# Flying-wing target drone

**Who needs it and why**
- Air-defence units train their crews on live targets. They need a fast flying-wing drone that marks itself with smoke and is cheap enough to lose.

**Flight**
- 180 km/h for 30 minutes, steered by autopilot or by hand.
- Survives an 18 g pull-out at full speed.
- Carries two smoke canisters, each 32 mm across, 140 mm long and up to 0.3 kg, with 1 A electric igniters.

**Launch and landing**
- The unit's catapult pushes on two 8 mm cross pins, centred 207 mm apart, with up to 250 N each. A 5.5 mm hold-back pin stands 15 mm ahead of each, on the same level.
- There is no runway. It lands on its belly on wet grass or stubble, at up to 10 g.
- A damaged wing tip is put right in the field with a screwdriver.

**Size and mass**
- At most 7.5 kg at take-off.
- Stands nose up on the store's floor without a rack, within 2.3 m wide, 0.32 m deep and 1.0 m high, propeller turned level.

**Safety**
- The motor stops on the pilot's command, and by itself if the autopilot fails.
- The smoke cannot fire until the crew arms it by hand on the catapult. Its state shows at a glance.

**Volume, cost and maker**
- 200 a year.
- Aim: 3,000 dollars each, bought equipment included.
- The maker is a small builder of unmanned aircraft. It has no laminating room, and two people assemble every aircraft.

## Design

**What 50 m/s and 18 g ask for**

180 km/h is 50 m/s, where the air's dynamic pressure is 1,531 Pa. I draw a wing of 2 m span, with a chord of 720 mm at the middle and 215 mm at the tip, which gives 0.935 m². I plan on 6.4 kg with the heaviest canisters. An 18 g pull-out then needs 6.4 × 9.81 × 18 = 1,130 N of lift, a lift coefficient of 0.79. The wing can reach that, so the load is real. The other cases are 250 N at each catapult pin and, at 10 g with fuel and smoke used up, about 270 N on each of two landing points.

**Half an hour of power inside 7.5 kg**

Electric drive would be cleaner. But 2 kW for half an hour is 1 kWh, or about 5 kg of battery at 200 Wh/kg, which leaves 2.5 kg for everything else. A petrol two-stroke at 0.6 kg/kWh burns 0.6 kg, and the 0.9 litre tank holds 0.65 kg.

I buy a 22 cm³ engine of 2.0 kW at 9,500 rpm. It drives a 16 × 14 inch propeller directly. At the rated 9,500 rpm the pitch of 356 mm advances 56 m/s. A 12 inch pitch would advance 51 m/s at 10,000 rpm, but at the rated 9,500 rpm only 48 m/s, which falls short of the top speed. The load grows with the pitch and with about the fourth power of the diameter. By that estimate 16 × 14 inches load the engine only 3% more than 16.5 × 12 would.

**Balance without a tail**

The mean chord is 513 mm. I aim for the centre of gravity at 20% of it and estimate the neutral point at 24%, a margin of 20 mm. The engine therefore goes in front, with tank and batteries behind it. The tank's centre lies 18 mm ahead of the balance point, so burning the fuel moves the balance by only about 2 mm. The canisters lie 108 mm ahead of that point, so 0.34 kg more or less in the pair moves it by about 6 mm.

The cylinder points up, because under the belly it would meet the ground. It leans 25° to the left, to weigh against the silencer on the right.

**Carrying the bending past the tank**

The straight way is a spar right through the middle. But the spar follows 30% of the swept chord and would cross the tank. So each wing has its own spar, and a carbon tube joins them, passing between tank and main bulkhead. A printed nylon shoe at each end leads the load into the spar's web.

I estimate 440 N at each shoe, 287 mm outboard of the bay rib, or 126 N m. In a 25 × 23 mm tube that is 126,000 × 12.5 / 5,438 = 290 MPa. A 20 × 18 mm tube would see 466 MPa, so I keep the larger one. Outboard of the tube about 50 N m remains. Two spruce caps of 10 × 4 mm, 53 mm apart, carry it at 50,000 / 53 / 40 = 24 MPa.

**A wing that two people can build 200 times**

Laminated skins need a room that the maker lacks. A built-up wing of ribs and film takes too many hours. I choose bead-foam mouldings under polyester film: an upper and a lower shell for each wing, with 5 mm skins and the seats for spar, tube, leads and fin anchors moulded in. They part on the chord plane and need 1° of draft, more where a slot runs out at an end.

The centre box is laser-cut plywood, which needs no moulds and locates itself by tabs. The small odd-shaped fittings are sintered nylon, since a mould for a few hundred would not pay.

The nose fairing is the exception. It must bear petrol and the silencer's heat. By estimate the two halves moulded in nylon cost about 50 dollars each with their tools, against 77 and 120 sintered. That saves 97 dollars an aircraft, so the cost aim decides for moulding.

**Four elevons**

One elevon along each wing would need one servo fewer a side. With a hinge-moment coefficient of 0.15, the inner stretch asks 1,531 × 0.036 × 0.083 × 0.15 = 0.7 N m and the outer one about 0.24. Together they exceed the 0.85 N m that a standard servo can hold. I therefore split the elevon and give each part its own servo, which stalls at 2.0 N m.

Arm and horn are both 32 mm long, so the link is 1:1. The hinge is doubled tape at the top skin. A 24° bevel below clears the 20° of travel.

**Engine mount and throttle**

Two milled aluminium beams carry the engine on a 9 mm plywood firewall. The throttle servo stands behind the firewall and works the carburettor through a 3 mm carbon rod. I estimate that the rod rings near 275 Hz, above the engine's 167 Hz. Steel studding would ring near 145 Hz, inside the running range. The throttle servo stalls at 0.45 N m and is rated at 0.18.

**Launch and landing on the same two plates**

The pins' spacing sets the width of the box: 5 mm aluminium hooks, centred 207 mm apart, bolt to the outer faces of the bay ribs. Rib and doubler give the screws 12 mm of plywood. Each hook also carries a nylon skid 30 mm wide. The skids' soles are level with the fins' lower edges and about 18 mm below the smoke canisters and their clamps.

The fins are thin plywood on a foam core. Each hangs on two M4 nylon screws, meant to break before the wing tip does. Their rear points reach behind the trailing edge, so the aircraft stands on them.

**Smoke, current and stopping**

Each canister hangs in clamps under a stainless shield. The shield stands on 15 mm posts, which leave about 7 mm of air to the wing at its rear end and more ahead. The igniters' supply runs through a switch that closes only when a pin with a red ribbon is pulled.

All five servos stalled draw 4 × 3.8 + 0.7 = 15.9 A, and the igniters 2.6 A more, behind a 20 A fuse. At an assumed mean of 2.5 A, half an hour takes 1.25 Ah from the 2.5 Ah flight pack. The ignition has its own pack and an isolated relay. The relay opens when the autopilot's pulses cease, when the flight pack fails, or on the pilot receiver's own lead.

The elevon servos' leads run through moulded tunnels. Sealed grommets take the leads through the bulkhead between tank and power board, and two guides hold the fuel hose off the cylinder.

**Building and servicing**

The centre box comes first, with its equipment fixed to the panels, then tank and packs. Tube, shoes and spars follow, then lower shells, leads and upper shells. Elevons, engine, fairing, fins, covers and smoke gear come last.

The hexagonal top hatch opens on the autopilot. The belly cover, held by six screws, opens on tank and packs. Once its rod is unpinned, four screws free each elevon servo with its lid.

**Check against the brief**

The model that follows still has fixed wing tips. The separate tips, named below, must be in it before I release it.

- 180 km/h: to be tested in flight. At the rated 9,500 rpm, or 158 turns a second, the propeller's pitch advances 0.356 × 158 = 56 m/s, 12% above the top speed. The flight must also show that the engine reaches its rated speed with this propeller.
- 30 minutes: to be tested. At full power 0.05 kg of fuel is left.
- Steering by autopilot or by hand: both are fitted, to be tested in flight.
- 18 g: to be tested. The tube and caps are calculated, but the 290 MPa has yet to be set against the bought tube's strength; the glued joints need a load test.
- Smoke canisters: size met, with 32 mm clamps and 140 mm cans drawn in place. The igniters' supply is laid out for 1.3 A each against 1 A; firing is to be tested. The mounts with 0.3 kg at 18 g, 53 N each, are to be tested.
- Catapult: pin sizes and spacing met, by 9 mm throats 207 mm apart and 6 mm hold-back holes 15 mm ahead of the seated pins. The box's glue joints at 250 N a hook are to be tested.
- Landing at 10 g: to be tested, on wet grass and stubble. After an aborted flight 6.4 kg come down, or 314 N a skid. The balance point lies behind the skids, so the fins' nylon screws take a share too, which must be worked out first. The propeller reaches 111 mm below the skids. Compression should stop it level; if it stops upright, a blade breaks. Skids that clear the blade would make the standing depth 0.27 + 0.11 = 0.38 m, over the 0.32 m allowed, so I ask the buyer: may such a landing cost a propeller? The answer isn't in yet.
- Tip repair: missed. A new fin goes on with two screws, once the broken stubs are turned out of their anchors. But a damaged shell or tip rib is glued, and needs the workshop. Each wing must therefore end in a separate tip, with rib, anchors and fin, that unscrews as one piece. Its joint has to be worked out and adds some weight: where shells and spar end, and how the screws carry the fin's loads into them.
- Mass: met by estimate, 5.25 kg dry, about 6.0 kg with fuel and wiring and 6.4 kg with the heaviest canisters, of 7.5 kg allowed.
- Standing size: met, at 2.02 × 0.27 × 0.90 m over the fin screws, within 2.3 × 0.32 × 1.0 m.
- Engine stop: provided for, to be tested.
- Smoke arming: provided for by the pin and its ribbon. A test must show that the pin stays in and the switch open while the engine shakes them.
- 200 a year with two assemblers: to be tested.
- 3,000 dollars: not costed. Pieces, bought equipment and hours must be priced before release. Foam shells, laser-cut plywood, moulded fairings and pieces shared by both wings serve this aim.

The other weak spot is the stability margin of 20 mm. The neutral point is only estimated and must be confirmed before release. Every aircraft must be balanced before it flies, with the tank empty and spent canisters fitted.

design.py (build123d, millimetres) builds the pieces and their assembly, and ends with product, the parts list, where each made piece names the folder of its shop programs. Its other words: bodies: what moves as one, the first standing still; joins: how the copies of a body hold; joints: a tree, each at 0 in the pose drawn; loops: pins that close a linkage; cables: drawn only; order: each copy with the way it comes from, and how far; show: about six seconds of the product at work; yearly: how many are made in a year; spec: the ratings, loads, sizes and flows of such a product; drives: what moves each axis; tools: tool points with their payload; balances: it walks, flies, swims or balances. Part 1 of 4:

FILE: design.py
"""Petrol flying-wing target drone, standing nose up on its tip fins.

The pieces are drawn in the aircraft's frame: X toward the right tip, Y forward from the fins' points, Z up from the chord plane.
"""

import math
from functools import cache

from build123d import *


RIGHT, LEFT = 1, -1
UPPER, LOWER = 1, -1
HANDS = (RIGHT, LEFT)
UP, DOWN, AHEAD, AFT, STARBOARD, PORT = (0, 0, 1), (0, 0, -1), (0, 1, 0), (0, -1, 0), (1, 0, 0), (-1, 0, 0)

# Wing plan and section
HALF_SPAN = 1000
ROOT_LE, ROOT_CHORD = 745, 720
TIP_LE, TIP_CHORD = 378, 215
TRAILING_EDGE = 3
SECTION = {  # Bezier points in chords; both faces run on flat to the trailing edge
    UPPER: [(0, 0), (0, 0.037), (0.12, 0.105), (0.35, 0.113), (0.6, 0.046), (0.8, 0.023)],
    LOWER: [(0, 0), (0, 0.04), (0.12, 0.044), (0.4, 0.055), (0.64, 0.045), (0.8, 0.025)],
}
NOSE_HALF, FIREWALL_Y = 62, 662
SEAM_AT, SEAM = 0.33, (1.5, 0.3)  # lap of the covering: share of the chord, width and depth

# Inside of the foam shells
SKIN, DRAFT, BAY_DRAFT, SHUT_OFF = 5, 1, 5, 5
NOSE_LAND, HINGE_LAND, TAIL_HOLLOW, BOND = 14, 5, 0.92, 0.15
FOAM_RIBS, FOAM_RIB = (215, 370, 540, 690, 830), 5
TIP_SOLID, ROOT_TAIL = 975, 87
TUNNEL_Y, TUNNEL_D = 385, 14

# Spars and joiner
SPAR_AT = 0.3
CAP_W, CAP_H, CAP_COVER = 10, 4, 4.5
CAP_FROM, CAP_LENGTH = 101, 918
WEB, WEB_FROM, WEB_TO, WEB_TENON = 2, 104.9, 1021.8, 10
ROOT_MORTISE, ROOT_LEAD_IN = 3.3, 1  # the web crosses the bay rib aslant, bedded in thickened epoxy
WEB_HOLES = (150, 205, 260, 315, 480, 535, 590, 645, 700, 755, 810)
JOINER_Y, JOINER_D, JOINER_HALF = 421, 25, 400  # 290 MPa in a pull-out at 18 g
SHOE_X, SHOE_LENGTH, SHOE_H = 376, 24, 34

# Centre box
PLY, FIREWALL, SLOT_PLAY, T_NUT = 3, 9, 0.3, 4.2
BAY_HALF, RIB_END, RIB_NOSE, DOUBLER_Y = 98, 190, 676, 618
FRAME_Z, FRAME_Y = -18, (303, 644)
OPENING_HALF, ELECTRICS_OPENING, TANK_OPENING = 86, (340, 398), (436, 618)
TANK_STOPS, FRAME_NOSE, FRAME_NOSE_TAB = (22, 42), 80, 55
DECK_Z, DECK_Y = 41, (440, 580)
TRAY_Z, TRAY_Y = -12, (176, 300)
MAIN_BULKHEAD_Y, REAR_BULKHEAD_Y = 405, 303
FRAME_TABS, DECK_TABS, TRAY_TABS, TAB = (350, 455, 545), (456, 564), (278,), 24
WALL_TAB = (-6, 14)
RIB_WAY, MAIN_WAY, REAR_WAY = (352, 4, 20), (82, 26, 18), (0, 7, 20)
BAY_SEAL_Y, DRAIN_AT, DRAIN_D = (399, 409), (82, 418), 12
COVER_HALF, COVER_Y, COVER, LEDGE, SKIRT = 95, (302, 640), 1.5, 5, 4
COVER_POST, COVER_PLAY = 15, 0.5
STRIP, STRIP_SCREWS = 3, (372, 424, 598)  # no screw lies under the tank
COVER_SCREWS = [(hand * x, y) for x, y in ((70, 627), (83, 470), (78, 318)) for hand in HANDS]
HOOK_Y, HOOK_TOP, HOOK_PLATE, HOOK_THROAT = (614, 652), 29, 5, -54
THROAT, THROAT_DEPTH, THROAT_MOUTH, THROAT_RAMP, HOLD_BACK = 9, 16, 16, 30, (641, 6)
SKID_Y, SKID_W, SKID, SKID_BOW, SKID_FORK = (586, 700), 30, 3, (30, 18), 20
SKID_SCREWS = [(y, -80) for y in (623, 643)]
HOOK_BOLTS = [(y, z) for y in (626, 644) for z in (-6, 22)]

# Tip fins
FIN_CORE, FIN_FACE = 4, 0.4
FIN_BUSH = 20
FIN_TOP, FIN_BOTTOM = 180, -92
FIN_TOP_Y, FIN_BOTTOM_Y = 214, 270
FIN_NOTCH, FIN_NOTCH_R = 163, 30
FIN_SCREWS = (330, 230)
TIP_RIB = 2
ANCHOR_D, ANCHOR_SEAT, ANCHOR_LENGTH, ANCHOR_THREAD = 9.5, 9.9, 20, 12
ANCHOR_GROOVES, ANCHOR_GROOVE = (6, 12), (8, 2)

# Elevons
HINGE_AT = 0.85
ELEVON_SPANS = {"inner": (114, 555), "outer": (555, 950)}
END_GAP, HINGE_GAP = 1, 0.4
THROW, BEVEL = 20, 24
TAPE_W, TAPE, TAPE_LEG = 20, 0.2, 8
HORN_X = {"inner": 330, "outer": 620}
HORN_SEAT, HORN_FOOT = {"inner": -22, "outer": -15}, ((-18, 18), (-42, -13))
LINK, ARM, LEVER, LINK_PIN, LINK_PLAY = 150, 32, 2.5, 2, 0.05
CLEVIS, CLEVIS_THREAD, HORN_BUSH = 22, 7, 3
SERVO_SHAFT, SERVO_FLANGE, SERVO_HOLES = 10, -14, (48, 10)  # standard servo flange
HOLDER, HOLDER_X, HOLDER_Z, HOLDER_SCREWS = (72, 82), -19, -10.2, (62, 70)
HOLDER_PLATE, SERVO_WINDOW, HARD_POINT = 2, (54, 60), 4
SERVO_POST, SERVO_TENON = (9, 20, 6), 6

# Hexagonal hatch
HEX_Y, HEX_WIDE, HEX_LONG, HEX_FLAT = 219, 152, 136, 86
HEX_POST_X, HEX_POST = 58, 25

# Engine, in its own frame: y along the crankshaft from the cylinder, z up the cylinder
CYLINDER_Y, CYLINDER_TILT = 757, 25
FIN_D, DECK, HEAD, HEAD_FLOOR = 54, 72, 12, 5
PLUG_REACH, CAP_OUTLET = 8.6, (0, -17, 20)  # spark plug CM-6
BORE, STROKE, CON_ROD = 32, 27, 46
CASE_BACK, MAIN_BEARING_Y, FRONT_BEARING_Y, CASE_FRONT = -20, 14, 60, 66
LUG_X, LUG_Y, LUG = 29.5, 10, 5
HEAD_SCREW_R, BACK_SCREW_R = 21.5, 24.5
EXHAUST_X, EXHAUST_BOLT_Y, EXHAUST_BOLT_Z = 31, 25, 64
EXHAUST_FLANGE, EXHAUST_PORT, PORT_Z = (60, 16), (20, 8), 51
SILENCER, SILENCER_WALL, SILENCER_SEAM, SILENCER_SEAT = ((34, 64), (-37, 41), (26, 76)), 2.5, 46, 57
CARB_Y, BARREL_Z, FUEL_NIPPLE = 48, 36, (-25, 21)
THROTTLE_X, THROTTLE_ARM, THROTTLE_LINK, THROTTLE_TRAVEL = -40, 20, 180, 75
ROD_STUD, ROD_SLEEVE = 12, (4, 10)  # ends of the throttle rod
MINI_SHAFT, MINI_FLANGE, MINI_HOLES = 5.5, -10.5, 29
HOSE_WAY, GUIDE, GUIDE_W, GUIDE_HOLE = (8, 23), 1, 13, 8  # from a lug screw
BEAM, BEAM_DEPTH, BEAM_BOLTS, BEAM_HOLE = 10, 9, (0, 22), (31, 6, 16)
FIREWALL_WAYS = {"fuel": (-12, 14), "sensor": (14, 14)}
DRIVE_FACE, SPINNER_PLATE, PROP_HUB, PROP_WASHER, PROP_NUT = 76, 4, 14, 3, 6.8
SPINNER_D, SPINNER_LENGTH, SPINNER_SCREW_R = 51, 59, 19
PROP_D, BLADE_ROOT = 406, 10
BLADE = [(16, 10, 30), (22, 7.5, 40), (29, 5.6, 42), (33, 4.4, 34), (33, 3.6, 28), (30, 3, 23), (25, 2.4, 20), (18, 1.8, 18), (8, 1, 16)]  # chord, thickness, angle; 14 inch pitch

# Nose fairing
FAIRING, FAIRING_REAR, FAIRING_FRONT, FAIRING_HALF, FAIRING_PLAY = 1.8, {UPPER: 672, LOWER: 663}, 831, 103, 0.4
NECK = [  # y, half width, height of the ramp, depth below, lean of the right wall, radius beside the ramp
    (660, 49, 53, 32, 21, 3.5),
    (722, 49, 54, 33, 22, 3.5),
    (770, 46, 43, 32, 20, 13),
    (805, 38, 34, 30, 12, 21),
    (833, 25.5, 25.5, 25.5, 5, 23),
]
NECK_LEAN, NECK_KEEL_R = 5, 23
ENGINE_OPENING = [(-38, 721), (-2, 721), (6, 715), (35, 715), (34, 772), (30, 803), (8, 806), (8, 822), (-60, 822), (-60, 752)]
OPENING_SILLS = [((0, 45), (723, 796), 28), ((-60, 0), (729, 760), 19)]  # blunt edges beside the engine
COWL_X, COWL_Y, COWL_BLOCK, COWL_Z = 55, 682, (12, 30), {LOWER: -14, UPPER: 22}
NECK_SCREW, SCREW_FLOOR = (21, 814), 2.2
GROMMET_AT, GROMMET_HOLE, PIN_AT, SEAT_D = (-50, 626), 11, (40, 615), 17
BUSH_FLANGE, PIN_GRIP_Z = (24, 2), -9
RING_R, RING_WIRE, RING_TILT = 10, 1.2, 12
RIBBON, RIBBON_TILT, EYELET_R, EYELET_GRIP = (26, 128, 1), 22, 4, 0.92
PIN_D, PIN_LENGTH, PIN_HEAD, PIN_EYE, PIN_BUSH = 3.9, 18, (6, 11), (3, 7.5), 6

# Equipment
TANK, TANK_Y, TANK_STRAPS, PAD = (110, 146, 64), 510, (475, 545), 2
STRAP_W, STRAP = 16, 1
LANE_Y, LANE_Z, LANE_H, LANE_W = (574, 514), 13, 40, 24
LANE = {  # hand, y of its strap, long
    "Flight pack": (RIGHT, LANE_Y[0], 72),
    "Ignition pack": (LEFT, LANE_Y[1], 56),
    "Ignition module": (LEFT, LANE_Y[0], 60),
}
STOP_BEHIND, STOP_REACH, STOP_Z, STOP_TENON = 29, 20, (-3, 19), 14
BRACKET_FOOT, BRACKET_SCREWS = ((-38, -17), (592, 640), 7), [(-32, y) for y in (598, 628)]
BOARD, BOARD_Z, BOARD_HOLES, BOARD_POST = (132, 52, 1.6), 14, (123, 43), 10
SOCKET_SIZES = {
    "Power": (10.2, 5.2, 8),
    "Servo": (7.6, 5.8, 8),
    "Lead": (7.4, 5.8, 7),
    "Autopilot": (29.9, 5.8, 7),
    "XH3": (9.9, 5.8, 7),
    "XH4": (12.4, 5.8, 7),
    "PH2": (5.9, 4.5, 6),
    "PH3": (7.9, 4.5, 6),
    "PH4": (9.9, 4.5, 6),
    "VH2": (7.9, 8.5, 11),
}
HEAVY_PINS = {"Power": (2.7, 5), "VH2": (1.7, 3.96)}  # hole and pitch of XT30 and JST VH
PLUG_RISE, INLINE_AT = 5, (-28, 4, 12.9)
CLIPS, CLIP_Z = [(hand * x, y) for hand in HANDS for x, y in ((82, 448), (64, 448), (64, 570))], 37
SOCKETS = {  # kind and place on the board; each small two-core circuit has a series and pin count of its own
    "flight pack": ("Power", 19, -2),
    "servo switch": ("Power", 0, -2),
    "right inner": ("Servo", 34, -18),
    "right outer": ("Servo", 45, -18),
    "left inner": ("Servo", -34, -18),
    "left outer": ("Servo", -45, -18),
    "throttle": ("Servo", -18, -18),
    "engine stop": ("PH2", -7, -18),
    "ignition pack": ("VH2", -48, 19),
    "ignition": ("XH3", -37, 19),
    "ignition switch": ("PH3", -26, 19),
    "avionics switch": ("PH4", 26, 19),
    "safety pin": ("XH4", 48, 19),
    "right smoke": ("Lead", 59, 2),
    "left smoke": ("Lead", -59, 2),
    "autopilot": ("Autopilot", 0, 19),
}
SWITCH_Y, SWITCH_X, SWITCH_BODY = 324, (-26, 0, 26), (19, 12.7, 17.1)
CHARGE_X, CHARGE_DEPTH, PANEL_WINDOW = (-45, -61), 12, ((-70, 40), 28)
AUTOPILOT, AUTOPILOT_Y, AUTOPILOT_HOLES, AUTOPILOT_BOARD = 39, 250, 30.5, 2
DAMPER, DAMPER_D, DAMPER_WALL, DAMPER_NECK, DAMPER_LIP = 8, 12, 0.8, 4, (6.5, 1)
GNSS_Y, RADIO_AT = 196, (50, 255)
FILLER_AT, VENT_AT, FITTING_DROP, FITTING_THREAD, BARB = (0, 627), (50, 627), 18, 6, 8
TANK_TUBES = {"feed": (-7, -2), "fill": (0, 6), "vent": (7, 3)}
CLUNK_D, CLUNK_Y, CLUNK_Z = 14, (-60, -40), -23
AIRSPEED_AT = (58, 320)
SMOKE_AT, SMOKE_D, SMOKE_LENGTH = (150, 600, -18), 32, 140
NOZZLE_D, NOZZLE_LENGTH, NOZZLE_DIP, NOZZLE_CANT, IGNITER_PLUG = 12, 32, 30, 45, (0, -10, 18)
SMOKE_PLATE, SMOKE_SCREWS, SMOKE_WAY = (62, 70), (48, 56), (-13, 0)
SHIELD_POST, SMOKE_POST = 15, 18
SHIELD, SHIELD_W, SHIELD_Y, SHIELD_LIP, SHIELD_R = 0.3, 64, (-150, 66), 10, 0.5
HEM, HEM_R, HEM_CORNER, HEM_ROOT, END_HEM_W = 3, 0.3, 2, 1.2, 61
SMOKE_CLAMP, SMOKE_BAND, SMOKE_SLIT = (58, 12), 1, 2
PITOT_AT, PITOT_FOOT, PITOT_DROP = (290, 560, -18), (20, 36), 32

# Washers: bore, outside, thickness
WASHER_4, WIDE_WASHER_5 = (4.3, 9, 0.8), (5.3, 12, 1)  # ISO 7089 and NF E 25-514 M
LOCK_4, LOCK_5 = (4.1, 7.6, 0.9), (5.1, 9.2, 1.2)  # DIN 127, pressed flat

STAND = Location((0, 0, 0), (90, 0, 0))
ENGINE = Location((0, CYLINDER_Y, 0), (0, -CYLINDER_TILT, 0))
ENGINE_WALL = FIREWALL_Y - CYLINDER_Y
RIB_OUT = BAY_HALF + PLY
ELEVONS = [(hand, which) for hand in HANDS for which in ELEVON_SPANS]
POST_X = SERVO_FLANGE - 2.5 - HOLDER_X - SERVO_POST[2]
BELLY_Z = FRAME_Z - COVER_POST - COVER
TANK_Z = DECK_Z - PAD - TANK[2] / 2
SHELL_TIP = HALF_SPAN - TIP_RIB
FIN_OUT = HALF_SPAN + FIN_CORE + 2 * FIN_FACE
SWEEP = math.degrees(math.atan((ROOT_LE - TIP_LE - SPAR_AT * (ROOT_CHORD - TIP_CHORD)) / HALF_SPAN))
SPAR = Location((0, ROOT_LE - SPAR_AT * ROOT_CHORD, 0), (0, 0, -SWEEP))
THROTTLE_ROD = THROTTLE_LINK - 2 * (CLEVIS - CLEVIS_THREAD)
CRANK = STROKE / 2
WRIST_Z = math.sqrt(CON_ROD**2 - CRANK**2)
SKID_SOLE = FIN_BOTTOM  # level with the fins, which then bear on their whole lower edge
HEM_CREST = HEM_R + SHIELD
LIP_Y = SHIELD_Y[0] + HEM_ROOT, SHIELD_Y[1] - HEM_ROOT
SMOKE_DROP = SHIELD_POST + SHIELD + SMOKE_POST + SMOKE_BAND + SMOKE_SLIT / 2


# ---------------------------------------------------------------- common features


def barrel(d, a, b, mode=Mode.ADD):
    """A round boss from point a to point b."""
    a, b = Vector(a), Vector(b)
    with BuildSketch(Plane(a, z_dir=b - a)) as circle:
        Circle(d / 2)
    extrude(circle.sketch, (b - a).length, mode=mode)


def bore(d, a, b):
    barrel(d, a, b, Mode.SUBTRACT)


def barb(foot, way, d=3.5):
    """A hose nipple with a tapered tip; the usual one takes a hose of 3 mm bore."""
    barrel(d, foot, Vector(foot) + Vector(way) * (BARB - 3))
    with Locations(facing(Vector(foot) + Vector(way) * BARB, way)):
        Cone(d / 2 + 0.3, d / 2 - 0.2, 3, align=(Align.CENTER, Align.CENTER, Align.MAX))


def post(d, foot, high, mode=Mode.ADD):
    """A moulded boss or cored hole that widens by the draft from its foot, up or down."""
    with BuildSketch(Plane(foot)) as circle:
        Circle(d / 2)
    with BuildSketch(Plane(foot).offset(high)) as wider:
        Circle(d / 2 + abs(high) * math.tan(math.radians(DRAFT)))
    loft([circle.sketch, wider.sketch], ruled=True, mode=mode)


def block(xs, ys, zs, mode=Mode.ADD, r=0):
    """A block between two values on each axis; r rounds its upright edges."""
    with BuildSketch(Plane((sum(xs) / 2, sum(ys) / 2, min(zs)))) as plan:
        Rectangle(max(xs) - min(xs), max(ys) - min(ys))
        if r:
            fillet(plan.vertices(), r)
    extrude(plan.sketch, max(zs) - min(zs), mode=mode)


def pocket(xs, ys, zs, r=0):
    block(xs, ys, zs, Mode.SUBTRACT, r)


def hexagon(flats, z0, z1, mode=Mode.ADD):
    with BuildSketch(Plane.XY.offset(z0)) as plan:
        RegularPolygon(flats / 2, 6, major_radius=False)
    extrude(plan.sketch, z1 - z0, mode=mode)


def patch(us, vs, mode=Mode.ADD, r=0):
    """A rectangle between two values on each axis of the open sketch."""
    size = max(us) - min(us), max(vs) - min(vs)
    with Locations((sum(us) / 2, sum(vs) / 2)):
        RectangleRounded(*size, r, mode=mode) if r else Rectangle(*size, mode=mode)


def window(us, vs, r=0):
    patch(us, vs, Mode.SUBTRACT, r)


def holes(d, *centres):
    with Locations(*centres):
        Circle(d / 2, mode=Mode.SUBTRACT)


def about(middle, size):
    return middle - size / 2, middle + size / 2


def corners(size, x=0, y=0):
    return [(u, v) for u in about(x, size[0]) for v in about(y, size[1])]


def diagonals(radius):
    return corners([radius * math.sqrt(2)] * 2)


def prism(points, z0, z1, r=0, draft=0):
    """An upright prism, as a tool for cuts."""
    turn = sum(a[0] * b[1] - a[1] * b[0] for a, b in zip(points, points[1:] + points[:1]))
    with BuildPart() as part:
        with BuildSketch(Plane.XY.offset(z0)) as plan:
            Polygon(*(points if turn > 0 else points[::-1]), align=None)
            if r:
                fillet(plan.vertices(), r)
        extrude(amount=z1 - z0, taper=draft)
    return part.part


def slab(xs, ys, z0, z1, r=0, draft=0):
    return prism([(xs[0], ys[0]), (xs[1], ys[0]), (xs[1], ys[1]), (xs[0], ys[1])], z0, z1, r, draft)


def facing(point, way):
    """The place of a piece whose z points that way."""
    return Plane(point, z_dir=way).location


def within(frame, *point):
    return (frame * Pos(*point)).position


# ---------------------------------------------------------------- the wing's form


def chord(x):
    return ROOT_CHORD + (TIP_CHORD - ROOT_CHORD) * abs(x) / HALF_SPAN


def station(x, share):
    """Y of the point that lies this share of the chord behind the leading edge."""
    return ROOT_LE + (TIP_LE - ROOT_LE) * abs(x) / HALF_SPAN - share * chord(x)


def poles(x, side, depth=0):
    """(Y, Z) of one face's Bezier points and of its trailing edge, depth under the surface."""
    points = []
    for k, (share, high) in enumerate([*SECTION[side], (1, 0)]):
        y, z = station(x, share), high * chord(x) + (TRAILING_EDGE / 2 if k > 3 else 0) - depth
        if depth < 0 and k < 2:
            y, z = y - depth, z * k
        points.append((y, side * z))
    return points


def surface(x, y, side, depth=0):
    """Z of the upper or lower face."""
    *curve, tail = poles(x, side, depth)
    if y < curve[-1][0]:
        return tail[1] + (curve[-1][1] - tail[1]) * (y - tail[0]) / (curve[-1][0] - tail[0])
    low, high = 0, 1
    for _ in range(40):
        t = (low + high) / 2
        here = [sum(math.comb(5, k) * t**k * (1 - t) ** (5 - k) * p[i] for k, p in enumerate(curve)) for i in (0, 1)]
        low, high = (t, high) if here[0] > y else (low, t)
    return here[1]


def half_section(x, side, depth=0):
    """One face of the section, closed on the chord line, or beyond it if it lies under the surface."""
    *curve, tail = poles(x, side, depth)
    back = [(tail[0], -side * 20), (curve[0][0], -side * 20)] if depth > 0 else [(tail[0], 0)]
    with BuildSketch() as section:
        with BuildLine():
            Bezier(*curve)
            Polyline(curve[-1], tail, *back, curve[0])
        make_face()
    return section.sketch


@cache
def half_wing(side, depth=0, xs=(0, SHELL_TIP)):
    with BuildPart() as part:
        loft([Plane.YZ.offset(x) * half_section(x, side, depth) for x in xs], ruled=True)
    return part.part


def centre_wing(side, depth=0):
    return half_wing(side, depth, (-120, 0, 120))


def hinge_point(x):
    y = station(x, HINGE_AT)
    return Vector(x, y, surface(x, y, UPPER))


def hinge_axis(hand):
    return (hinge_point(hand * HALF_SPAN) - hinge_point(0)).normalized()


def cap_seat(along, side):
    """Z of the floor of a spar slot, this far along the spar."""
    point = within(SPAR, along, 0, 0)
    return surface(point.X, point.Y, side, CAP_COVER)


def link_dip(which):
    """How far the line from an elevon's hinge to its servo's shaft falls, in degrees."""
    start = hinge_point(HORN_X[which])
    shaft_z = surface(start.X, start.Y + LINK, LOWER) + HOLDER_PLATE - HOLDER_Z + 0.5
    return math.degrees(math.asin((start.Z - shaft_z) / LINK))


def linkage(hand, which):
    """The frame of an elevon's linkage: x along the hinge toward the right, y from the hinge to the servo's shaft."""
    axis = hinge_axis(hand) * hand
    level = Plane(hinge_point(hand * HORN_X[which]), x_dir=axis, z_dir=axis.cross(Vector(AHEAD)))
    return level.location * Rot(-link_dip(which), 0, 0)


def servo_place(hand, which):
    """On an elevon servo's shaft, parallel to the lower skin."""
    x, y, _ = hinge_point(HORN_X[which])
    rear, front = (surface(x, v, LOWER) for v in about(y + LINK + SERVO_SHAFT, HOLDER[1]))
    return linkage(hand, which) * Pos(0, LINK, 0) * Rot(link_dip(which) + math.degrees(math.atan((front - rear) / HOLDER[1])), 0, 0)


def servo_bay(hand, which):
    """The middle of the face on which a servo holder bears."""
    return servo_place(hand, which) * Pos(hand * HOLDER_X, SERVO_SHAFT, HOLDER_Z) * Rot(0, 0, 90 - 90 * hand)


def hatch_plan(inset=0):
    slant = math.atan2(HEX_WIDE - HEX_FLAT, HEX_LONG)
    wide, long = HEX_WIDE / 2 - inset / math.cos(slant), HEX_LONG / 2 - inset
    flat = wide - long * math.tan(slant)
    return prism([(wide, HEX_Y), (flat, HEX_Y + long), (-flat, HEX_Y + long), (-wide, HEX_Y), (-flat, HEX_Y - long), (flat, HEX_Y - long)], 1, 60, 9 - inset)


def cover_plan(inset, z):
    return slab(about(0, 2 * (COVER_HALF - inset)), (COVER_Y[0] + inset, COVER_Y[1] - inset), -50, z, 14 - inset)


def seat_z(point):
    """Z of a flat seat that is sunk into the top skin."""
    return math.floor(surface(*point, UPPER) - 1)


# ---------------------------------------------------------------- wing


def shell_room(side):
    """The bays of a right-hand shell, between its ribs, lands and pads."""
    edges = [-FOAM_RIB / 2, *FOAM_RIBS, TIP_SOLID]
    with BuildPart() as room:
        for inner, outer in zip(edges, edges[1:]):
            a, b = inner + FOAM_RIB / 2, outer - FOAM_RIB / 2
            rear = [(x, station(x, HINGE_AT) + HINGE_LAND) for x in (a, b)]
            front = [(x, station(x, 0) - NOSE_LAND) for x in (b, a)]
            if a == 0:
                cheek = BAY_HALF - 2
                front[1:] = [(cheek, station(cheek, 0) - NOSE_LAND), (cheek, FIREWALL_Y - 1), (-20, FIREWALL_Y - 1)]
                tail = ELEVON_SPANS["inner"][0] - END_GAP - SKIN
                rear[:1] = [(-20, station(0, TAIL_HOLLOW)), (tail, station(tail, TAIL_HOLLOW)), (tail, station(tail, HINGE_AT) + HINGE_LAND)]
            add(prism(rear + front, -side, side * 70, 4, DRAFT))
        add(half_wing(side, SKIN), mode=Mode.INTERSECT)
        add(slab(about(0, 2 * NOSE_HALF), (0, ROOT_TAIL), side * 10, -2 * side, draft=SHUT_OFF), mode=Mode.SUBTRACT)  # the rear wall leans where it runs out at the root
        if side == UPPER:
            for x, y in (GROMMET_AT, PIN_AT):
                block((28, 64), about(y, 24), (seat_z((x, y)) - SKIN, 70), Mode.SUBTRACT, 6)
        else:
            for which in HORN_X:
                add(servo_bay(RIGHT, which) * slab(about(0, HOLDER[0] + 13), about(0, HOLDER[1] + 13), -10, HARD_POINT + 4, 8, BAY_DRAFT), mode=Mode.SUBTRACT)
            x, y, z = SMOKE_AT
            pocket(about(x, SMOKE_PLATE[0] + 10), about(y, SMOKE_PLATE[1] + 10), (-40, z + SKIN + 1), 8)
            x, y, z = PITOT_AT
            pocket(about(x, PITOT_FOOT[0] + 10), about(y, PITOT_FOOT[1] + 10), (-40, z + SKIN), 8)
    return room.part


def spar_slot(side):
    """Its walls lean more toward the tip, where it runs out and the mould's halves shut on each other."""
    start, end = CAP_FROM - 2, CAP_FROM + CAP_LENGTH + 6
    with BuildPart() as slot:
        for along, draft in ((start, DRAFT), (end, SHUT_OFF)):
            high = cap_seat(along, side)
            lean = abs(high) * math.tan(math.radians(draft))
            rear, front = -CAP_W / 2 - WEB - BOND, CAP_W / 2 + BOND
            with BuildSketch(Plane.YZ.offset(along)):
                Polygon(*[(rear - lean, -side), (front + lean, -side), (front, high), (rear, high)][::side], align=None)
        loft(ruled=True)
    return SPAR * slot.part


@cache
def shell_hollows(side):
    """All that is hollowed out of a right-hand shell from its parting face."""
    firewall = slab((-1, RIB_OUT + 0.5), (FIREWALL_Y - FIREWALL, FIREWALL_Y), -70, 70) & half_wing(side, SKIN - 0.1)
    ways = [(JOINER_D + 2 * BOND, JOINER_Y, RIB_OUT, SHOE_X), (TUNNEL_D, TUNNEL_Y, RIB_OUT, FOAM_RIBS[2] + 6)]
    ways += [(ANCHOR_SEAT, y, SHELL_TIP - ANCHOR_LENGTH - BOND, HALF_SPAN) for y in FIN_SCREWS]
    with BuildPart() as troughs:
        for d, y, start, end in ways:
            with BuildSketch(Plane((start, y, 0), x_dir=(0, 0, -side), z_dir=STARBOARD)):
                Circle(d / 2)
            extrude(amount=end - start)
    return troughs.part, shell_room(side), firewall, spar_slot(side)


@cache
def plain_skin(side):
    """The outside that the right and the left shell share."""
    first, last = ELEVON_SPANS["inner"][0] - END_GAP, ELEVON_SPANS["outer"][1] + END_GAP
    with BuildPart() as skin:
        add(half_wing(side))
        add(prism([(first, 0), (last, 0), *[(x, station(x, HINGE_AT) + HINGE_GAP) for x in (last, first)]], -40, 40), mode=Mode.SUBTRACT)
        pocket((-NOSE_HALF, NOSE_HALF), (FIREWALL_Y, ROOT_LE + 20), (-70, 70))
        if side == UPPER:
            add(hatch_plan() - centre_wing(side, COVER), mode=Mode.SUBTRACT)
            add(hatch_plan(LEDGE), mode=Mode.SUBTRACT)
            for x in (0, HALF_SPAN):
                y = station(x, SEAM_AT)
                with BuildSketch(Plane.YZ.offset(x)):
                    patch(about(y, SEAM[0]), about(surface(x, y, side), 2 * SEAM[1]))
            loft(ruled=True, mode=Mode.SUBTRACT)
        else:  # flat landing belly with its opening, servo bays, the seat of a hard point and the hook's slot
            for z, aside, aft, ahead in ((BELLY_Z, 3, 3, 3), (-22, 17, 70, 20)):
                with BuildSketch(Plane.XY.offset(z)) as belly:
                    patch((0, COVER_HALF + aside), (COVER_Y[0] - aft, COVER_Y[1] + ahead))
                    fillet(belly.vertices().group_by(Axis.X)[-1], 14 + aside)
            loft(ruled=True)
            add(cover_plan(0, BELLY_Z + COVER), mode=Mode.SUBTRACT)
            add(cover_plan(LEDGE, -15), mode=Mode.SUBTRACT)
            for which in HORN_X:
                bay = servo_bay(RIGHT, which)
                add(bay * slab(about(0, HOLDER[0] + 3), about(0, HOLDER[1] + 3), -8, HARD_POINT, 5.5, BAY_DRAFT), mode=Mode.SUBTRACT)
                add(bay * slab(about(0, SERVO_WINDOW[0] + 1), about(0, SERVO_WINDOW[1] + 1), HARD_POINT - 1, 12, 4, BAY_DRAFT), mode=Mode.SUBTRACT)
            x, y, z = SMOKE_AT
            pocket(about(x, SMOKE_PLATE[0] + 0.5), about(y, SMOKE_PLATE[1] + 0.5), (-40, z), 5)
            for u, v in corners(SMOKE_SCREWS, x, y):
                bore(11, (u, v, z), (u, v, z + 2.5))
            bore(8, *[(x + SMOKE_WAY[0], y + SMOKE_WAY[1], high) for high in (-40, z + SKIN + 2)])
            pocket((RIB_OUT - 0.4, RIB_OUT + HOOK_PLATE + 0.4), (HOOK_Y[0] - 0.5, HOOK_Y[1] + 0.5), (-40, -15))
    return skin.part


def handed(shape, hand):
    return shape if hand == RIGHT else shape.mirror(Plane.YZ)


def shell_skin(hand, side):
    with BuildPart() as skin:
        add(handed(plain_skin(side), hand))
        if side == UPPER:  # seat of the pin switch or the grommet
            x, y = PIN_AT if hand == RIGHT else GROMMET_AT
            bore(SEAT_D, (x, y, seat_z((x, y))), (x, y, 70))
            bore(SEAT_D if hand == RIGHT else GROMMET_HOLE, (x, y, seat_z((x, y)) - SKIN - 2), (x, y, 70))
        elif hand == RIGHT:  # seat of the airspeed mast
            x, y, z = PITOT_AT
            pocket(about(x, PITOT_FOOT[0] + 0.5), about(y, PITOT_FOOT[1] + 0.5), (-40, z), 5)
            bore(8, (x, y, -40), (x, y, z + SKIN + 2))
    return skin.part


def shell_of(hand, side):
    with BuildPart() as shell:
        add(shell_skin(hand, side))
        for hollow in shell_hollows(side):
            add(handed(hollow, hand), mode=Mode.SUBTRACT)
    return shell.part


def make_upper_shell_right():
    return shell_of(RIGHT, UPPER)


def make_upper_shell_left():
    return shell_of(LEFT, UPPER)


def make_lower_shell_right():
    return shell_of(RIGHT, LOWER)


def make_lower_shell_left():
    return shell_of(LEFT, LOWER)


def elevon_section(x):
    """(Y, Z) of an elevon's corners: top of the nose, trailing edge above and below, foot of the bevel."""
    nose, tail = station(x, HINGE_AT) - HINGE_GAP, station(x, 1)
    top, slope = surface(x, nose, UPPER), math.tan(math.radians(BEVEL))
    share, high = SECTION[LOWER][-1]
    drop = (top - surface(x, nose, LOWER)) / (1 + slope * high / (1 - share))
    return [(nose, top), (tail, TRAILING_EDGE / 2), (tail, -TRAILING_EDGE / 2), (nose - drop * slope, top - drop)]


def horn_seat(hand, which):
    """The flat in an elevon's underside that takes the horn's foot."""
    return linkage(hand, which) * slab(*[(a - 1.2, b + 1.2) for a, b in HORN_FOOT], HORN_SEAT[which] - 5, HORN_SEAT[which], 5, 11)


def elevon_of(hand, which):
    inner, outer = ELEVON_SPANS[which]
    with BuildPart() as elevon:
        for x in (inner + END_GAP, outer - END_GAP):
            with BuildSketch(Plane.YZ.offset(hand * x)):
                Polygon(*elevon_section(x), align=None)
        loft(ruled=True)
        add(horn_seat(hand, which), mode=Mode.SUBTRACT)
    return elevon.part


def make_inner_elevon_right():
    return elevon_of(RIGHT, "inner")


def make_inner_elevon_left():
    return elevon_of(LEFT, "inner")


def make_outer_elevon_right():
    return elevon_of(RIGHT, "outer")


def make_outer_elevon_left():
    return elevon_of(LEFT, "outer")


def make_hinge_tape(which):
    """Two tapes that stick to each other in the gap: one on top, one folded into the bevel, so that neither peels."""
    inner, outer = ELEVON_SPANS[which]
    share, high = SECTION[UPPER][-1]
    slope = math.degrees(math.atan(high / (1 - share)))
    with BuildPart() as tape:
        with BuildSketch(Plane.YZ):
            patch(about(0, TAPE_W), (0, TAPE))
            for y, lean, face in ((HINGE_GAP, slope, Align.MAX), (-HINGE_GAP, slope + BEVEL, Align.MIN)):
                with Locations((y, TAPE / 4)):
                    Rectangle(TAPE, TAPE_LEG, -lean, (face, Align.MAX))
        extrude(amount=(outer - inner - 4) / 2, both=True)
    return tape.part


def fin_layer(thick, hole):
    """A layer of a fin's sandwich. Flat: x is the aircraft's Y, y its Z."""
    with BuildPart() as fin:
        with BuildSketch() as outline:
            Polygon((TIP_LE + 3, 0), (FIN_TOP_Y, FIN_TOP), (0, FIN_TOP), (0, FIN_TOP - 4), (FIN_NOTCH, 0), (0, FIN_BOTTOM + 4), (0, FIN_BOTTOM), (FIN_BOTTOM_Y, FIN_BOTTOM), align=None)
            fillet([v for v in outline.vertices() if abs(v.X - FIN_NOTCH) < 1], FIN_NOTCH_R)
            fillet([v for v in outline.vertices() if v.X >= FIN_TOP_Y - 1], 8)
            holes(hole, *[(y, 0) for y in FIN_SCREWS])
        extrude(amount=thick)
    return fin.part


def make_fin():
    """The foam core, whose edge shows as the fin's rim."""
    return fin_layer(FIN_CORE, FIN_BUSH + 2 * BOND)


def make_fin_face():
    return fin_layer(FIN_FACE, 4.5)


def make_fin_bush():
    """Carries a screw's clamping force through the core."""
    return make_ring(4.5, FIN_BUSH, FIN_CORE)


def hatch_screw_z():
    return surface(HEX_POST_X, HEX_Y, UPPER) - 0.6


def make_hexagonal_hatch():
    with BuildPart() as hatch:
        add(hatch_plan(COVER_PLAY) - centre_wing(UPPER, COVER))
        add(hatch_plan(LEDGE + COVER_PLAY) - hatch_plan(LEDGE + COVER_PLAY + 1.2) - centre_wing(UPPER, SKIRT))  # locating skirt
        for hand in HANDS:  # screw bosses
            post(7.6, (hand * HEX_POST_X, HEX_Y, TRAY_Z + PLY + HEX_POST), 20)
        add(centre_wing(UPPER), mode=Mode.INTERSECT)
        with Locations(*[(hand * HEX_POST_X, HEX_Y, hatch_screw_z()) for hand in HANDS]):
            CounterSinkHole(1.7, 3.36, counter_sink_angle=90)
    return hatch.part


# ---------------------------------------------------------------- nose fairing


def neck(side, wall):
    """Half of the neck round the crankcase. On top it has a flat ramp, square to the cylinder."""
    with BuildPart() as part:
        for y, half, top, bottom, lean, radius in NECK:
            high, tilt, lean, radius = (top, CYLINDER_TILT, lean, radius) if side == UPPER else (bottom, 0, NECK_LEAN, NECK_KEEL_R)
            feet, tops = [], []
            for hand, angle in ((RIGHT, lean), (LEFT, NECK_LEAN)):
                angle, roof = math.radians(angle), math.radians(tilt)
                foot, run = hand * (half - wall / math.cos(angle)), -hand * math.tan(angle)
                z = (high - wall + foot * math.sin(roof)) / (math.cos(roof) - run * math.sin(roof))
                feet.append((foot - 2 * run, -2 * side))
                tops.append((foot + z * run, z * side))
            with BuildSketch(Plane.XZ.offset(-y)) as section:
                Polygon(*[feet[0], *tops, feet[1]][::side], align=None)
                fillet([v for v in section.vertices() if v.Y * side > 0], radius - wall)
        loft()
    return part.part


def fairing_screws(side):
    """Where the bosses of the three screws end; the screws go in from the belly."""
    return [*[(hand * COWL_X, COWL_Y, COWL_Z[side]) for hand in HANDS], (*NECK_SCREW, 0)]


@cache
def fairing_skin(side):
    with BuildPart() as skin:
        add(neck(side, 0))
        add(centre_wing(side, -FAIRING_PLAY - FAIRING))
        with BuildSketch() as plan:
            patch((-FAIRING_HALF, FAIRING_HALF), (FAIRING_REAR[side], FAIRING_FRONT))
            fillet(plan.vertices().group_by(Axis.Y)[0], 28)
        extrude(amount=side * 80, taper=DRAFT, mode=Mode.INTERSECT)
        if side == UPPER:
            add(prism(ENGINE_OPENING, 0, 80, 4, -DRAFT), mode=Mode.SUBTRACT)
            for xs, ys, z in OPENING_SILLS:
                add(slab(xs, ys, z, 80, draft=-BAY_DRAFT), mode=Mode.SUBTRACT)
        else:
            for x, y, z in fairing_screws(side):
                post(6, (x, y, z - SCREW_FLOOR), -40, Mode.SUBTRACT)
                bore(3.4, (x, y, z), (x, y, z - SCREW_FLOOR))
    return skin.part


@cache
def fairing_room(side):
    with BuildPart() as bosses:
        for x, y, z in fairing_screws(side):
            post(7.6 if side == UPPER else 9.4, (x, y, z), side * 40)
            if side == UPPER:
                bore(4, (x, y, z), (x, y, z + 6))
                post(2.5, (x, y, z + 40), -40, Mode.SUBTRACT)
    with BuildPart() as room:
        add(neck(side, FAIRING))
        add(centre_wing(side, -FAIRING_PLAY))
        add(bosses.part, mode=Mode.SUBTRACT)
        if side == LOWER:  # way for the throttle rod
            add(slab((-60, -22), (742, 822), 0, -9, draft=5))
    return room.part


def fairing_half(side):
    with BuildPart() as half:
        add(fairing_skin(side))
        add(fairing_room(side), mode=Mode.SUBTRACT)
    return half.part


def make_upper_fairing():
    return fairing_half(UPPER)


def make_lower_fairing():
    return fairing_half(LOWER)


# ---------------------------------------------------------------- engine and propeller (bought)


def exhaust_face(size):
    """Y and Z of the exhaust's flange or port; both are centred between the two bolts."""
    return about(0, size[0]), about(EXHAUST_BOLT_Z, size[1])


def make_crankcase():
    with BuildPart() as case:
        with BuildSketch():
            Polygon((0, CASE_BACK), (24, CASE_BACK), (24, 17), (17, 24), (12, 34), (12, 54), (14, 57), (14, CASE_FRONT), (0, CASE_FRONT), align=None)
        revolve(axis=Axis.Y)
        barrel(40, (0, 0, 0), (0, 0, DECK))
        for z in range(34, DECK - 7, 4):
            barrel(FIN_D, (0, 0, z), (0, 0, z + 1.6))
        barrel(FIN_D, (0, 0, DECK - 6), (0, 0, DECK))
        block((12, EXHAUST_X), *exhaust_face(EXHAUST_FLANGE))
        block((12, EXHAUST_X - 2), about(0, EXHAUST_PORT[0] + 6), about(PORT_Z, EXHAUST_PORT[1] + 6))
        block(about(0, 2 * LUG_X + BEAM), (-16, 16), (0, LUG), r=3)
        barrel(18, (0, CARB_Y, 0), (0, CARB_Y, 24))
        for x, z in diagonals(BACK_SCREW_R):
            barrel(7, (x, CASE_BACK, z), (x, CASE_BACK + 12, z))
            bore(3, (x, CASE_BACK, z), (x, CASE_BACK + 9, z))
        # crank chamber, bearing seats, bore and ports
        bore(42, (0, CASE_BACK, 0), (0, MAIN_BEARING_Y, 0))
        bore(28, (0, 0, 0), (0, MAIN_BEARING_Y + 7, 0))
        bore(22, (0, 0, 0), (0, MAIN_BEARING_Y + 8, 0))
        bore(15.1, (0, 0, 0), (0, CASE_FRONT, 0))
        bore(22, (0, FRONT_BEARING_Y, 0), (0, CASE_FRONT, 0))
        bore(BORE, (0, 0, 16), (0, 0, DECK))
        pocket((-18.5, 0), (-4, 4), (8, 50))
        (sill, lintel), (low, high) = about(PORT_Z, EXHAUST_PORT[1]), exhaust_face(EXHAUST_PORT)[1]
        with BuildSketch(Plane.XZ):
            Polygon((0, sill), (19, sill), (29, low), (EXHAUST_X, low), (EXHAUST_X, high), (26, high), (17, lintel), (0, lintel), align=None)
        extrude(amount=EXHAUST_PORT[0] / 2, both=True, mode=Mode.SUBTRACT)
        bore(12, (0, CARB_Y, 0), (0, CARB_Y, 24))
        for x, y in corners((2 * LUG_X, 2 * LUG_Y)):
            bore(4.3, (x, y, 0), (x, y, LUG))
        for x, y in diagonals(HEAD_SCREW_R):
            bore(3, (x, y, DECK), (x, y, DECK - 6))
        for y in (-EXHAUST_BOLT_Y, EXHAUST_BOLT_Y):
            bore(4, (EXHAUST_X, y, EXHAUST_BOLT_Z), (EXHAUST_X - 10, y, EXHAUST_BOLT_Z))
    return case.part


def make_cylinder_head():
    with BuildPart() as head:
        barrel(FIN_D, (0, 0, 0), (0, 0, HEAD))
        fillet(head.edges().sort_by(Axis.Z)[-1], 5)
        for x in range(-20, 21, 5):
            pocket(about(x, 2.4), (-30, 30), (HEAD_FLOOR, HEAD))
        barrel(19, (0, 0, 0), (0, 0, HEAD))
        Cone(15, 10.5, HEAD - PLUG_REACH, align=(Align.CENTER, Align.CENTER, Align.MIN), mode=Mode.SUBTRACT)  # chamber for a compression of 11:1
        bore(10, (0, 0, 0), (0, 0, HEAD))  # spark plug M10 x 1
        for x, y in diagonals(HEAD_SCREW_R):
            bore(3.2, (x, y, 0), (x, y, HEAD))
            bore(6.4, (x, y, HEAD_FLOOR), (x, y, HEAD))
    return head.part


def make_backplate():
    with BuildPart() as plate:
        barrel(48, (0, -3, 0), (0, 0, 0))
        barrel(41.9, (0, 0, 0), (0, 15, 0))
        pocket((-20, 20), (0, 15), (18.5, 25))
        bore(32, (0, -3, 0), (0, 12, 0))
        for x, z in diagonals(BACK_SCREW_R):
            barrel(7, (x, -3, z), (x, 0, z))
            bore(3.2, (x, -3, z), (x, 0, z))
    return plate.part


def make_crankshaft():
    with BuildPart() as shaft:
        barrel(36, (0, 4, 0), (0, MAIN_BEARING_Y - 0.5, 0))
        for way in (1, -1):
            pocket((2, 20), (4, 10), (way * 7, way * 20))
        barrel(7, (CRANK, -4, 0), (CRANK, 4, 0))
        for d, y in ((18, MAIN_BEARING_Y), (15, FRONT_BEARING_Y), (10, DRIVE_FACE - 1), (8, DRIVE_FACE + 32)):
            barrel(d, (0, 12, 0), (0, y, 0))
        bore(9, (0, 4, 0), (0, CARB_Y + 6, 0))
        bore(8, (0, CARB_Y, 0), (10, CARB_Y, 0))  # rotary inlet valve
    return shaft.part


def make_connecting_rod():
    with BuildPart() as rod:
        block((-3, 3), (-2, 2), (0, CON_ROD))
        for z, outer, inner in ((0, 12, 7.05), (CON_ROD, 12, 8.05)):
            barrel(outer, (0, -3.8, z), (0, 3.8, z))
            bore(inner, (0, -4, z), (0, 4, z))
    return rod.part


def make_piston():
    with BuildPart() as piston:
        barrel(BORE - 0.08, (0, 0, -13), (0, 0, 12))
        pocket((-12, 12), (-4, 4), (-13, 8), 2)
        bore(27, (0, 0, -13), (0, 0, -6))
        bore(8, (0, -16, 0), (0, 16, 0))
        add(Pos(0, 0, 8.5) * make_ring(BORE - 2.6, BORE, 1.2), mode=Mode.SUBTRACT)
    return piston.part


def make_drive_hub():
    with BuildPart() as hub:
        with BuildSketch():
            Polygon((5, CASE_FRONT), (6.8, CASE_FRONT), (6.8, CASE_FRONT + 1), (17, CASE_FRONT + 1), (17, DRIVE_FACE), (5, DRIVE_FACE), align=None)
        revolve(axis=Axis.Y)
    return hub.part


def make_hall_sensor():
    with BuildPart() as sensor:
        block((-5, 5), (57, CASE_FRONT), (-19, -12))
        bore(28, (0, 50, 0), (0, 70, 0))
    return sensor.part


def make_carburettor():
    """About the throttle barrel's axis."""
    with BuildPart() as carb:
        block((-14, 13), (-12, 12), (-12, 10), r=4)
        barrel(12, (0, 0, -24), (0, 0, -12))
        barrel(18, (0, 0, 10), (0, 0, 20))
        block((-30, -7), (-12, 0), (8, 25), r=2)  # diaphragm pump
        barrel(6, (-18, -6, 25), (-18, -6, 30))  # mixture needle
        x, z = FUEL_NIPPLE
        pocket((-30, x + 4), (5 - BARB, 0), (z - 4, 25))
        barb((x, 5 - BARB, z), AHEAD)
        bore(2.5, (x, -6, z), (x, 5, z))
        bore(2, (x - 1, -5, z), (0, -3, 12))  # jet
        bore(9, (0, 0, -24), (0, 0, 20))
        bore(14, (0, 0, 14), (0, 0, 20))
        bore(14, (-14, 0, 0), (10, 0, 0))
    return carb.part


def lever(length, hub):
    """A flat arm that hangs from the x axis."""
    with BuildSketch(Plane.YZ.offset(-LEVER / 2)) as outline:
        Circle(hub / 2)
        Polygon((-hub / 2 + 1, 0), (-3, -length), (3, -length), (hub / 2 - 1, 0), align=None)
        with Locations((0, -length)):
            Circle(3)
        holes(LINK_PIN + LINK_PLAY, (0, -length))
    extrude(outline.sketch, LEVER)


def make_throttle_barrel():
    with BuildPart() as throttle:
        barrel(13.92, (-14, 0, 0), (9.9, 0, 0))
        barrel(5, (THROTTLE_X, 0, 0), (-14, 0, 0))
        half_open = math.radians(THROTTLE_TRAVEL / 2)
        way = Vector(0, math.sin(half_open), math.cos(half_open)) * 8
        bore(9, -way, way)
        with BuildPart(mode=Mode.PRIVATE) as arm:
            lever(THROTTLE_ARM, 10)
        add(Pos(THROTTLE_X, 0, 0) * arm.part)
    return throttle.part


def make_silencer():
    xs, ys, zs = SILENCER
    room = [(a + SILENCER_WALL, b - SILENCER_WALL) for a, b in SILENCER]
    with BuildPart() as silencer:
        block(xs, ys, zs)
        fillet(silencer.edges(), 5)
        with BuildSketch(Plane.XY.offset(SILENCER_SEAM)):  # seam of its two halves
            patch(xs, ys)
            window(*[(a + 0.6, b - 0.6) for a, b in (xs, ys)], 4.4)
        extrude(amount=1, both=True, mode=Mode.SUBTRACT)
        block((EXHAUST_X + 0.5, xs[0] + 3), *exhaust_face(EXHAUST_FLANGE))
        pocket(*room, 2.5)
        block(about(sum(xs) / 2, 1.5), room[1], (SILENCER_SEAM, room[2][1]))  # baffle
        pocket((EXHAUST_X, xs[0] + 4), *exhaust_face(EXHAUST_PORT))
        for y in (-EXHAUST_BOLT_Y, EXHAUST_BOLT_Y):  # the bolts lie in notches of the top edge
            barrel(10.5, (xs[0], y, EXHAUST_BOLT_Z), (xs[1], y, EXHAUST_BOLT_Z))
            block((SILENCER_SEAT - 2, room[0][1]), about(y, 11), (EXHAUST_BOLT_Z, room[2][1]))
            bore(4.3, (EXHAUST_X, y, EXHAUST_BOLT_Z), (xs[1], y, EXHAUST_BOLT_Z))
            bore(8, (SILENCER_SEAT, y, EXHAUST_BOLT_Z), (xs[1], y, EXHAUST_BOLT_Z))
            pocket((SILENCER_SEAT, xs[1]), about(y, 8), (EXHAUST_BOLT_Z, zs[1]))
        barrel(12, (xs[1], 0, EXHAUST_BOLT_Z), (xs[1] + 3, 0, EXHAUST_BOLT_Z))  # outlet
        bore(10, (xs[1] - 4, 0, EXHAUST_BOLT_Z), (xs[1] + 3, 0, EXHAUST_BOLT_Z))
    return silencer.part


def make_exhaust_gasket():
    with BuildPart() as gasket:
        with BuildSketch(Plane.YZ.offset(EXHAUST_X)):
            patch(*exhaust_face(EXHAUST_FLANGE))
            window(*exhaust_face(EXHAUST_PORT))
            holes(4.3, *[(y, EXHAUST_BOLT_Z) for y in (-EXHAUST_BOLT_Y, EXHAUST_BOLT_Y)])
        extrude(amount=0.5)
    return gasket.part


def make_spark_plug():
    with BuildPart() as plug:
        barrel(10, (0, 0, -PLUG_REACH), (0, 0, 0))
        hexagon(14, 0, 8)
        barrel(7, (0, 0, 8), (0, 0, 24))
    return plug.part


def make_plug_cap():
    with BuildPart() as cap:
        barrel(15, (0, 0, 8), (0, 0, 29))
        fillet(cap.edges().sort_by(Axis.Z)[-1], 4)
        barrel(9, (0, 0, CAP_OUTLET[2]), CAP_OUTLET)
        bore(6.8, (0, 0, 8), (0, 0, 24))
    return cap.part


def guide_leg(foot, eye):
    """The upright of a hose guide in the open sketch, from its foot to its eye."""
    patch(about(0, BEAM - 1), (foot, eye))
    with Locations((0, eye)):
        Circle(GUIDE_W / 2)
    holes(GUIDE_HOLE, (0, eye))


def guide_foot(end):
    patch(about(0, BEAM - 1), (-6, end))
    holes(4.3, (0, 0))

def make_hose_guide():
    """About its lug screw. Holds the petrol hose off the engine, and keeps its loop from creeping to the propeller."""
    y, eye = HOSE_WAY[0], HOSE_WAY[1] - LUG
    with BuildPart() as guide:
        with BuildSketch():
            guide_foot(y - GUIDE)
        extrude(amount=GUIDE)
        with BuildSketch(Plane.XZ.offset(GUIDE - y)):
            patch(about(0, BEAM - 1), (0, GUIDE))
        revolve(axis=Axis((0, y - GUIDE, 2 * GUIDE), STARBOARD), revolution_arc=90)
        with BuildSketch(Plane.XZ.offset(-y)):
            guide_leg(2 * GUIDE, eye)
        extrude(amount=-GUIDE)
    return guide.part


def blade_section(wide, thick):
    with BuildSketch() as section:
        with BuildLine():
            for rise, edge in ((1.3 * thick, 0.25), (-0.5 * thick, -0.25)):
                Bezier((wide / 2, 0), (wide / 2, rise * 0.7), (0, rise * 0.8), (-wide / 2, edge))
            Line((-wide / 2, 0.25), (-wide / 2, -0.25))
        make_face()
    return section.sketch


def make_propeller():
    """About z, its rear face on z = 0."""
    step = (PROP_D / 2 - BLADE_ROOT) / (len(BLADE) - 1)
    with BuildPart() as blade:
        loft([Plane.YZ.offset(BLADE_ROOT + k * step).location * Location((0, PROP_HUB / 2, 0), angle) * blade_section(wide, thick) for k, (wide, thick, angle) in enumerate(BLADE)])
    with BuildPart() as propeller:
        barrel(30, (0, 0, 0), (0, 0, PROP_HUB))
        with PolarLocations(0, 2):
            add(blade.part)
        for z in (-5, PROP_HUB):
            bore(30, (0, 0, z), (0, 0, z + 5))
        bore(8.1, (0, 0, 0), (0, 0, PROP_HUB))  # M8 propeller shaft
    return propeller.part


def make_spinner_backplate():
    with BuildPart() as plate:
        barrel(SPINNER_D, (0, 0, 0), (0, 0, SPINNER_PLATE))
        bore(8.1, (0, 0, 0), (0, 0, SPINNER_PLATE))
        for y in (-SPINNER_SCREW_R, SPINNER_SCREW_R):
            barrel(7, (0, y, 0), (0, y, SPINNER_PLATE + 6))
            bore(3, (0, y, 1), (0, y, SPINNER_PLATE + 6))
    return plate.part


def spinner_form(wall):
    radius, length = SPINNER_D / 2 - wall, SPINNER_LENGTH - wall
    with BuildPart() as form:
        with BuildSketch(Plane.XZ):
            with BuildLine():
                Bezier((radius, 0), (radius - 1, 24), (radius - 10, length), (0, length))
                Polyline((0, length), (0, 0), (radius, 0))
            make_face()
        revolve(axis=Axis.Z)
    return form.part


def make_spinner_cone():
    with BuildPart() as room:
        add(spinner_form(1.8))
        for y in (-SPINNER_SCREW_R, SPINNER_SCREW_R):
            bore(7.6, (0, y, 6), (0, y, SPINNER_LENGTH))
    with BuildPart() as cone:
        add(spinner_form(0))
        add(room.part, mode=Mode.SUBTRACT)
        with BuildSketch(Plane.YZ):
            patch((-10, 10), (-8, 16), r=5)
        extrude(amount=SPINNER_D, both=True, mode=Mode.SUBTRACT)
        for y in (-SPINNER_SCREW_R, SPINNER_SCREW_R):
            bore(3.2, (0, y, 5), (0, y, 12))
            bore(6, (0, y, 12), (0, y, SPINNER_LENGTH))
    return cone.part


# ---------------------------------------------------------------- safety pin and grommet


def make_grommet(wall):
    with BuildPart() as grommet:
        barrel(16, (0, 0, 0), (0, 0, 4))
        fillet(grommet.edges().sort_by(Axis.Z)[-1], 2)
        barrel(GROMMET_HOLE, (0, 0, -wall), (0, 0, 0))
        barrel(14, (0, 0, -wall - 1.5), (0, 0, -wall))
        bore(6, (0, 0, -wall - 1.5), (0, 0, 4))
    return grommet.part


def make_thin_grommet(wall):
    with BuildPart() as grommet:
        barrel(GUIDE_HOLE + 3, (0, 0, -wall - 1.5), (0, 0, 1.5))
        add(Pos(0, 0, -wall) * make_ring(GUIDE_HOLE, GUIDE_HOLE + 4, wall), mode=Mode.SUBTRACT)
        bore(5, (0, 0, -wall - 1.5), (0, 0, 1.5))
    return grommet.part


def make_bulkhead_grommet():
    """Pushed in from the tank bay, and bedded in the sealant that fills it round the leads."""
    hole = MAIN_WAY[2]
    with BuildPart() as grommet:
        barrel(hole + 4, (0, 0, 0), (0, 0, 1.5))
        barrel(hole, (0, 0, -PLY - 1.5), (0, 0, 0))
        chamfer(grommet.edges().sort_by(Axis.Z)[0], 1)
        bore(hole - 4, (0, 0, -PLY - 1.5), (0, 0, 1.5))
    return grommet.part


def make_safety_pin():
    with BuildPart() as pin:
        barrel(PIN_HEAD[0], (0, 0, 0), (0, 0, PIN_HEAD[1]))
        barrel(PIN_D, (0, 0, -PIN_LENGTH), (0, 0, 0))
        ends = pin.edges().filter_by(GeomType.CIRCLE).sort_by(Axis.Z)
        chamfer([ends[0], ends[-1]], 0.5)
        bore(PIN_EYE[0], (-5, 0, PIN_EYE[1]), (5, 0, PIN_EYE[1]))
    return pin.part


def make_split_ring():
    with BuildPart() as ring:
        Torus(RING_R, RING_WIRE / 2)
    return ring.part


def make_ribbon():
    """About its eye."""
    wide, long, thick = RIBBON
    with BuildPart() as ribbon:
        with BuildSketch():
            patch(about(0, wide), (8 - long, 8), r=3)
            holes(2 * EYELET_R, (0, 0))
        extrude(amount=thick)
    return ribbon.part


def make_eyelet():
    with BuildPart() as eyelet:
        Torus(EYELET_R, 1)
        add(Pos(0, 0, -EYELET_GRIP / 2) * make_ring(2 * EYELET_R, 12, EYELET_GRIP), mode=Mode.SUBTRACT)
    return eyelet.part


def make_ring(inside, outside, high):
    with BuildPart() as ring:
        barrel(outside, (0, 0, 0), (0, 0, high))
        bore(inside, (0, 0, 0), (0, 0, high))
    return ring.part


def make_switch_bush():
    """Glued into the top skin, so that the pin switch's nut clamps no foam."""
    across, thick = BUSH_FLANGE
    with BuildPart() as bush:
        barrel(SEAT_D - 2 * BOND, (0, 0, -SKIN), (0, 0, 0))
        barrel(across, (0, 0, -SKIN - thick), (0, 0, -SKIN))
        bore(8.4, (0, 0, -SKIN - thick), (0, 0, 0))
    return bush.part


def make_pin_switch():
    shoulder = -SKIN - BUSH_FLANGE[1]
    with BuildPart() as switch:
        barrel(14, (0, 0, -20), (0, 0, shoulder))
        barrel(8, (0, 0, shoulder), (0, 0, PIN_BUSH))
        bore(4, (0, 0, -15), (0, 0, PIN_BUSH))
        bore(6.5, *[(0, 0, z) for z in about(PIN_GRIP_Z, 2)])
    return switch.part


def make_pin_grip():
    """The rubber ring inside the switch that grips the pin."""
    with BuildPart() as grip:
        Torus(2.5, 0.75)
    return grip.part


# ---------------------------------------------------------------- spars and tips


def make_spar_cap():
    with BuildPart() as cap:
        block((0, CAP_LENGTH), about(0, CAP_W), about(0, CAP_H))
    return cap.part


def web_middle(along):
    return (cap_seat(along, UPPER) + cap_seat(along, LOWER)) / 2


def web_station(along):
    """Y of the web's middle plane, this far along the spar."""
    return within(SPAR, along, -(CAP_W + WEB) / 2, 0).Y


def make_spar_web():
    with BuildPart() as web:
        with BuildSketch() as outline:
            Polygon(*[(along, cap_seat(along, side) - side * 0.2) for along, side in ((WEB_FROM, LOWER), (WEB_TO, LOWER), (WEB_TO, UPPER), (WEB_FROM, UPPER))], align=None)
            patch((WEB_FROM - PLY, WEB_FROM), about(web_middle(WEB_FROM), TAB))  # leads the spar's root load into the bay rib
            chamfer(outline.vertices().group_by(Axis.X)[0], ROOT_LEAD_IN)
            patch((WEB_TO, WEB_TO + TIP_RIB), about(web_middle(WEB_TO), WEB_TENON))
            for along in WEB_HOLES:
                holes(round((cap_seat(along, UPPER) - cap_seat(along, LOWER)) * 0.55), (along, web_middle(along)))
        extrude(amount=WEB)
    return web.part


def make_joiner_shoe():
    """Leads the joiner's end load into the spar web."""
    face = lambda x: station(x, SPAR_AT) - (CAP_W / 2 + WEB + 0.05) / math.cos(math.radians(SWEEP)) - JOINER_Y
    end, toe, half = SHOE_X + SHOE_LENGTH, SHOE_X + 60, SHOE_H / 2
    with BuildPart() as shoe:
        barrel(JOINER_D + 4, (SHOE_X, 0, 0), (end, 0, 0))
        add(prism([(SHOE_X, 0), (end, 0), (end, face(end)), (SHOE_X, face(SHOE_X))], -11, 11))
        add(prism([(SHOE_X, face(SHOE_X) - 2.5), (toe, face(toe) - 2.5), (toe, face(toe)), (SHOE_X, face(SHOE_X))], -half, half))
        with Locations(Plane((SHOE_X, 0, 0), z_dir=(-1, 0, 0))):
            CounterSinkHole(JOINER_D / 2 + BOND, JOINER_D / 2 + 0.8, SHOE_LENGTH, 90)
    return shoe.part


def make_tip_rib():
    with BuildPart() as rib:
        with BuildSketch():
            for side in (UPPER, LOWER):
                add(half_section(SHELL_TIP, side))
            holes(4.5, *[(y, 0) for y in FIN_SCREWS])
            window(about(web_station(WEB_TO + TIP_RIB / 2), WEB + 0.7), about(web_middle(WEB_TO), WEB_TENON + SLOT_PLAY))
        extrude(amount=TIP_RIB)
    return rib.part
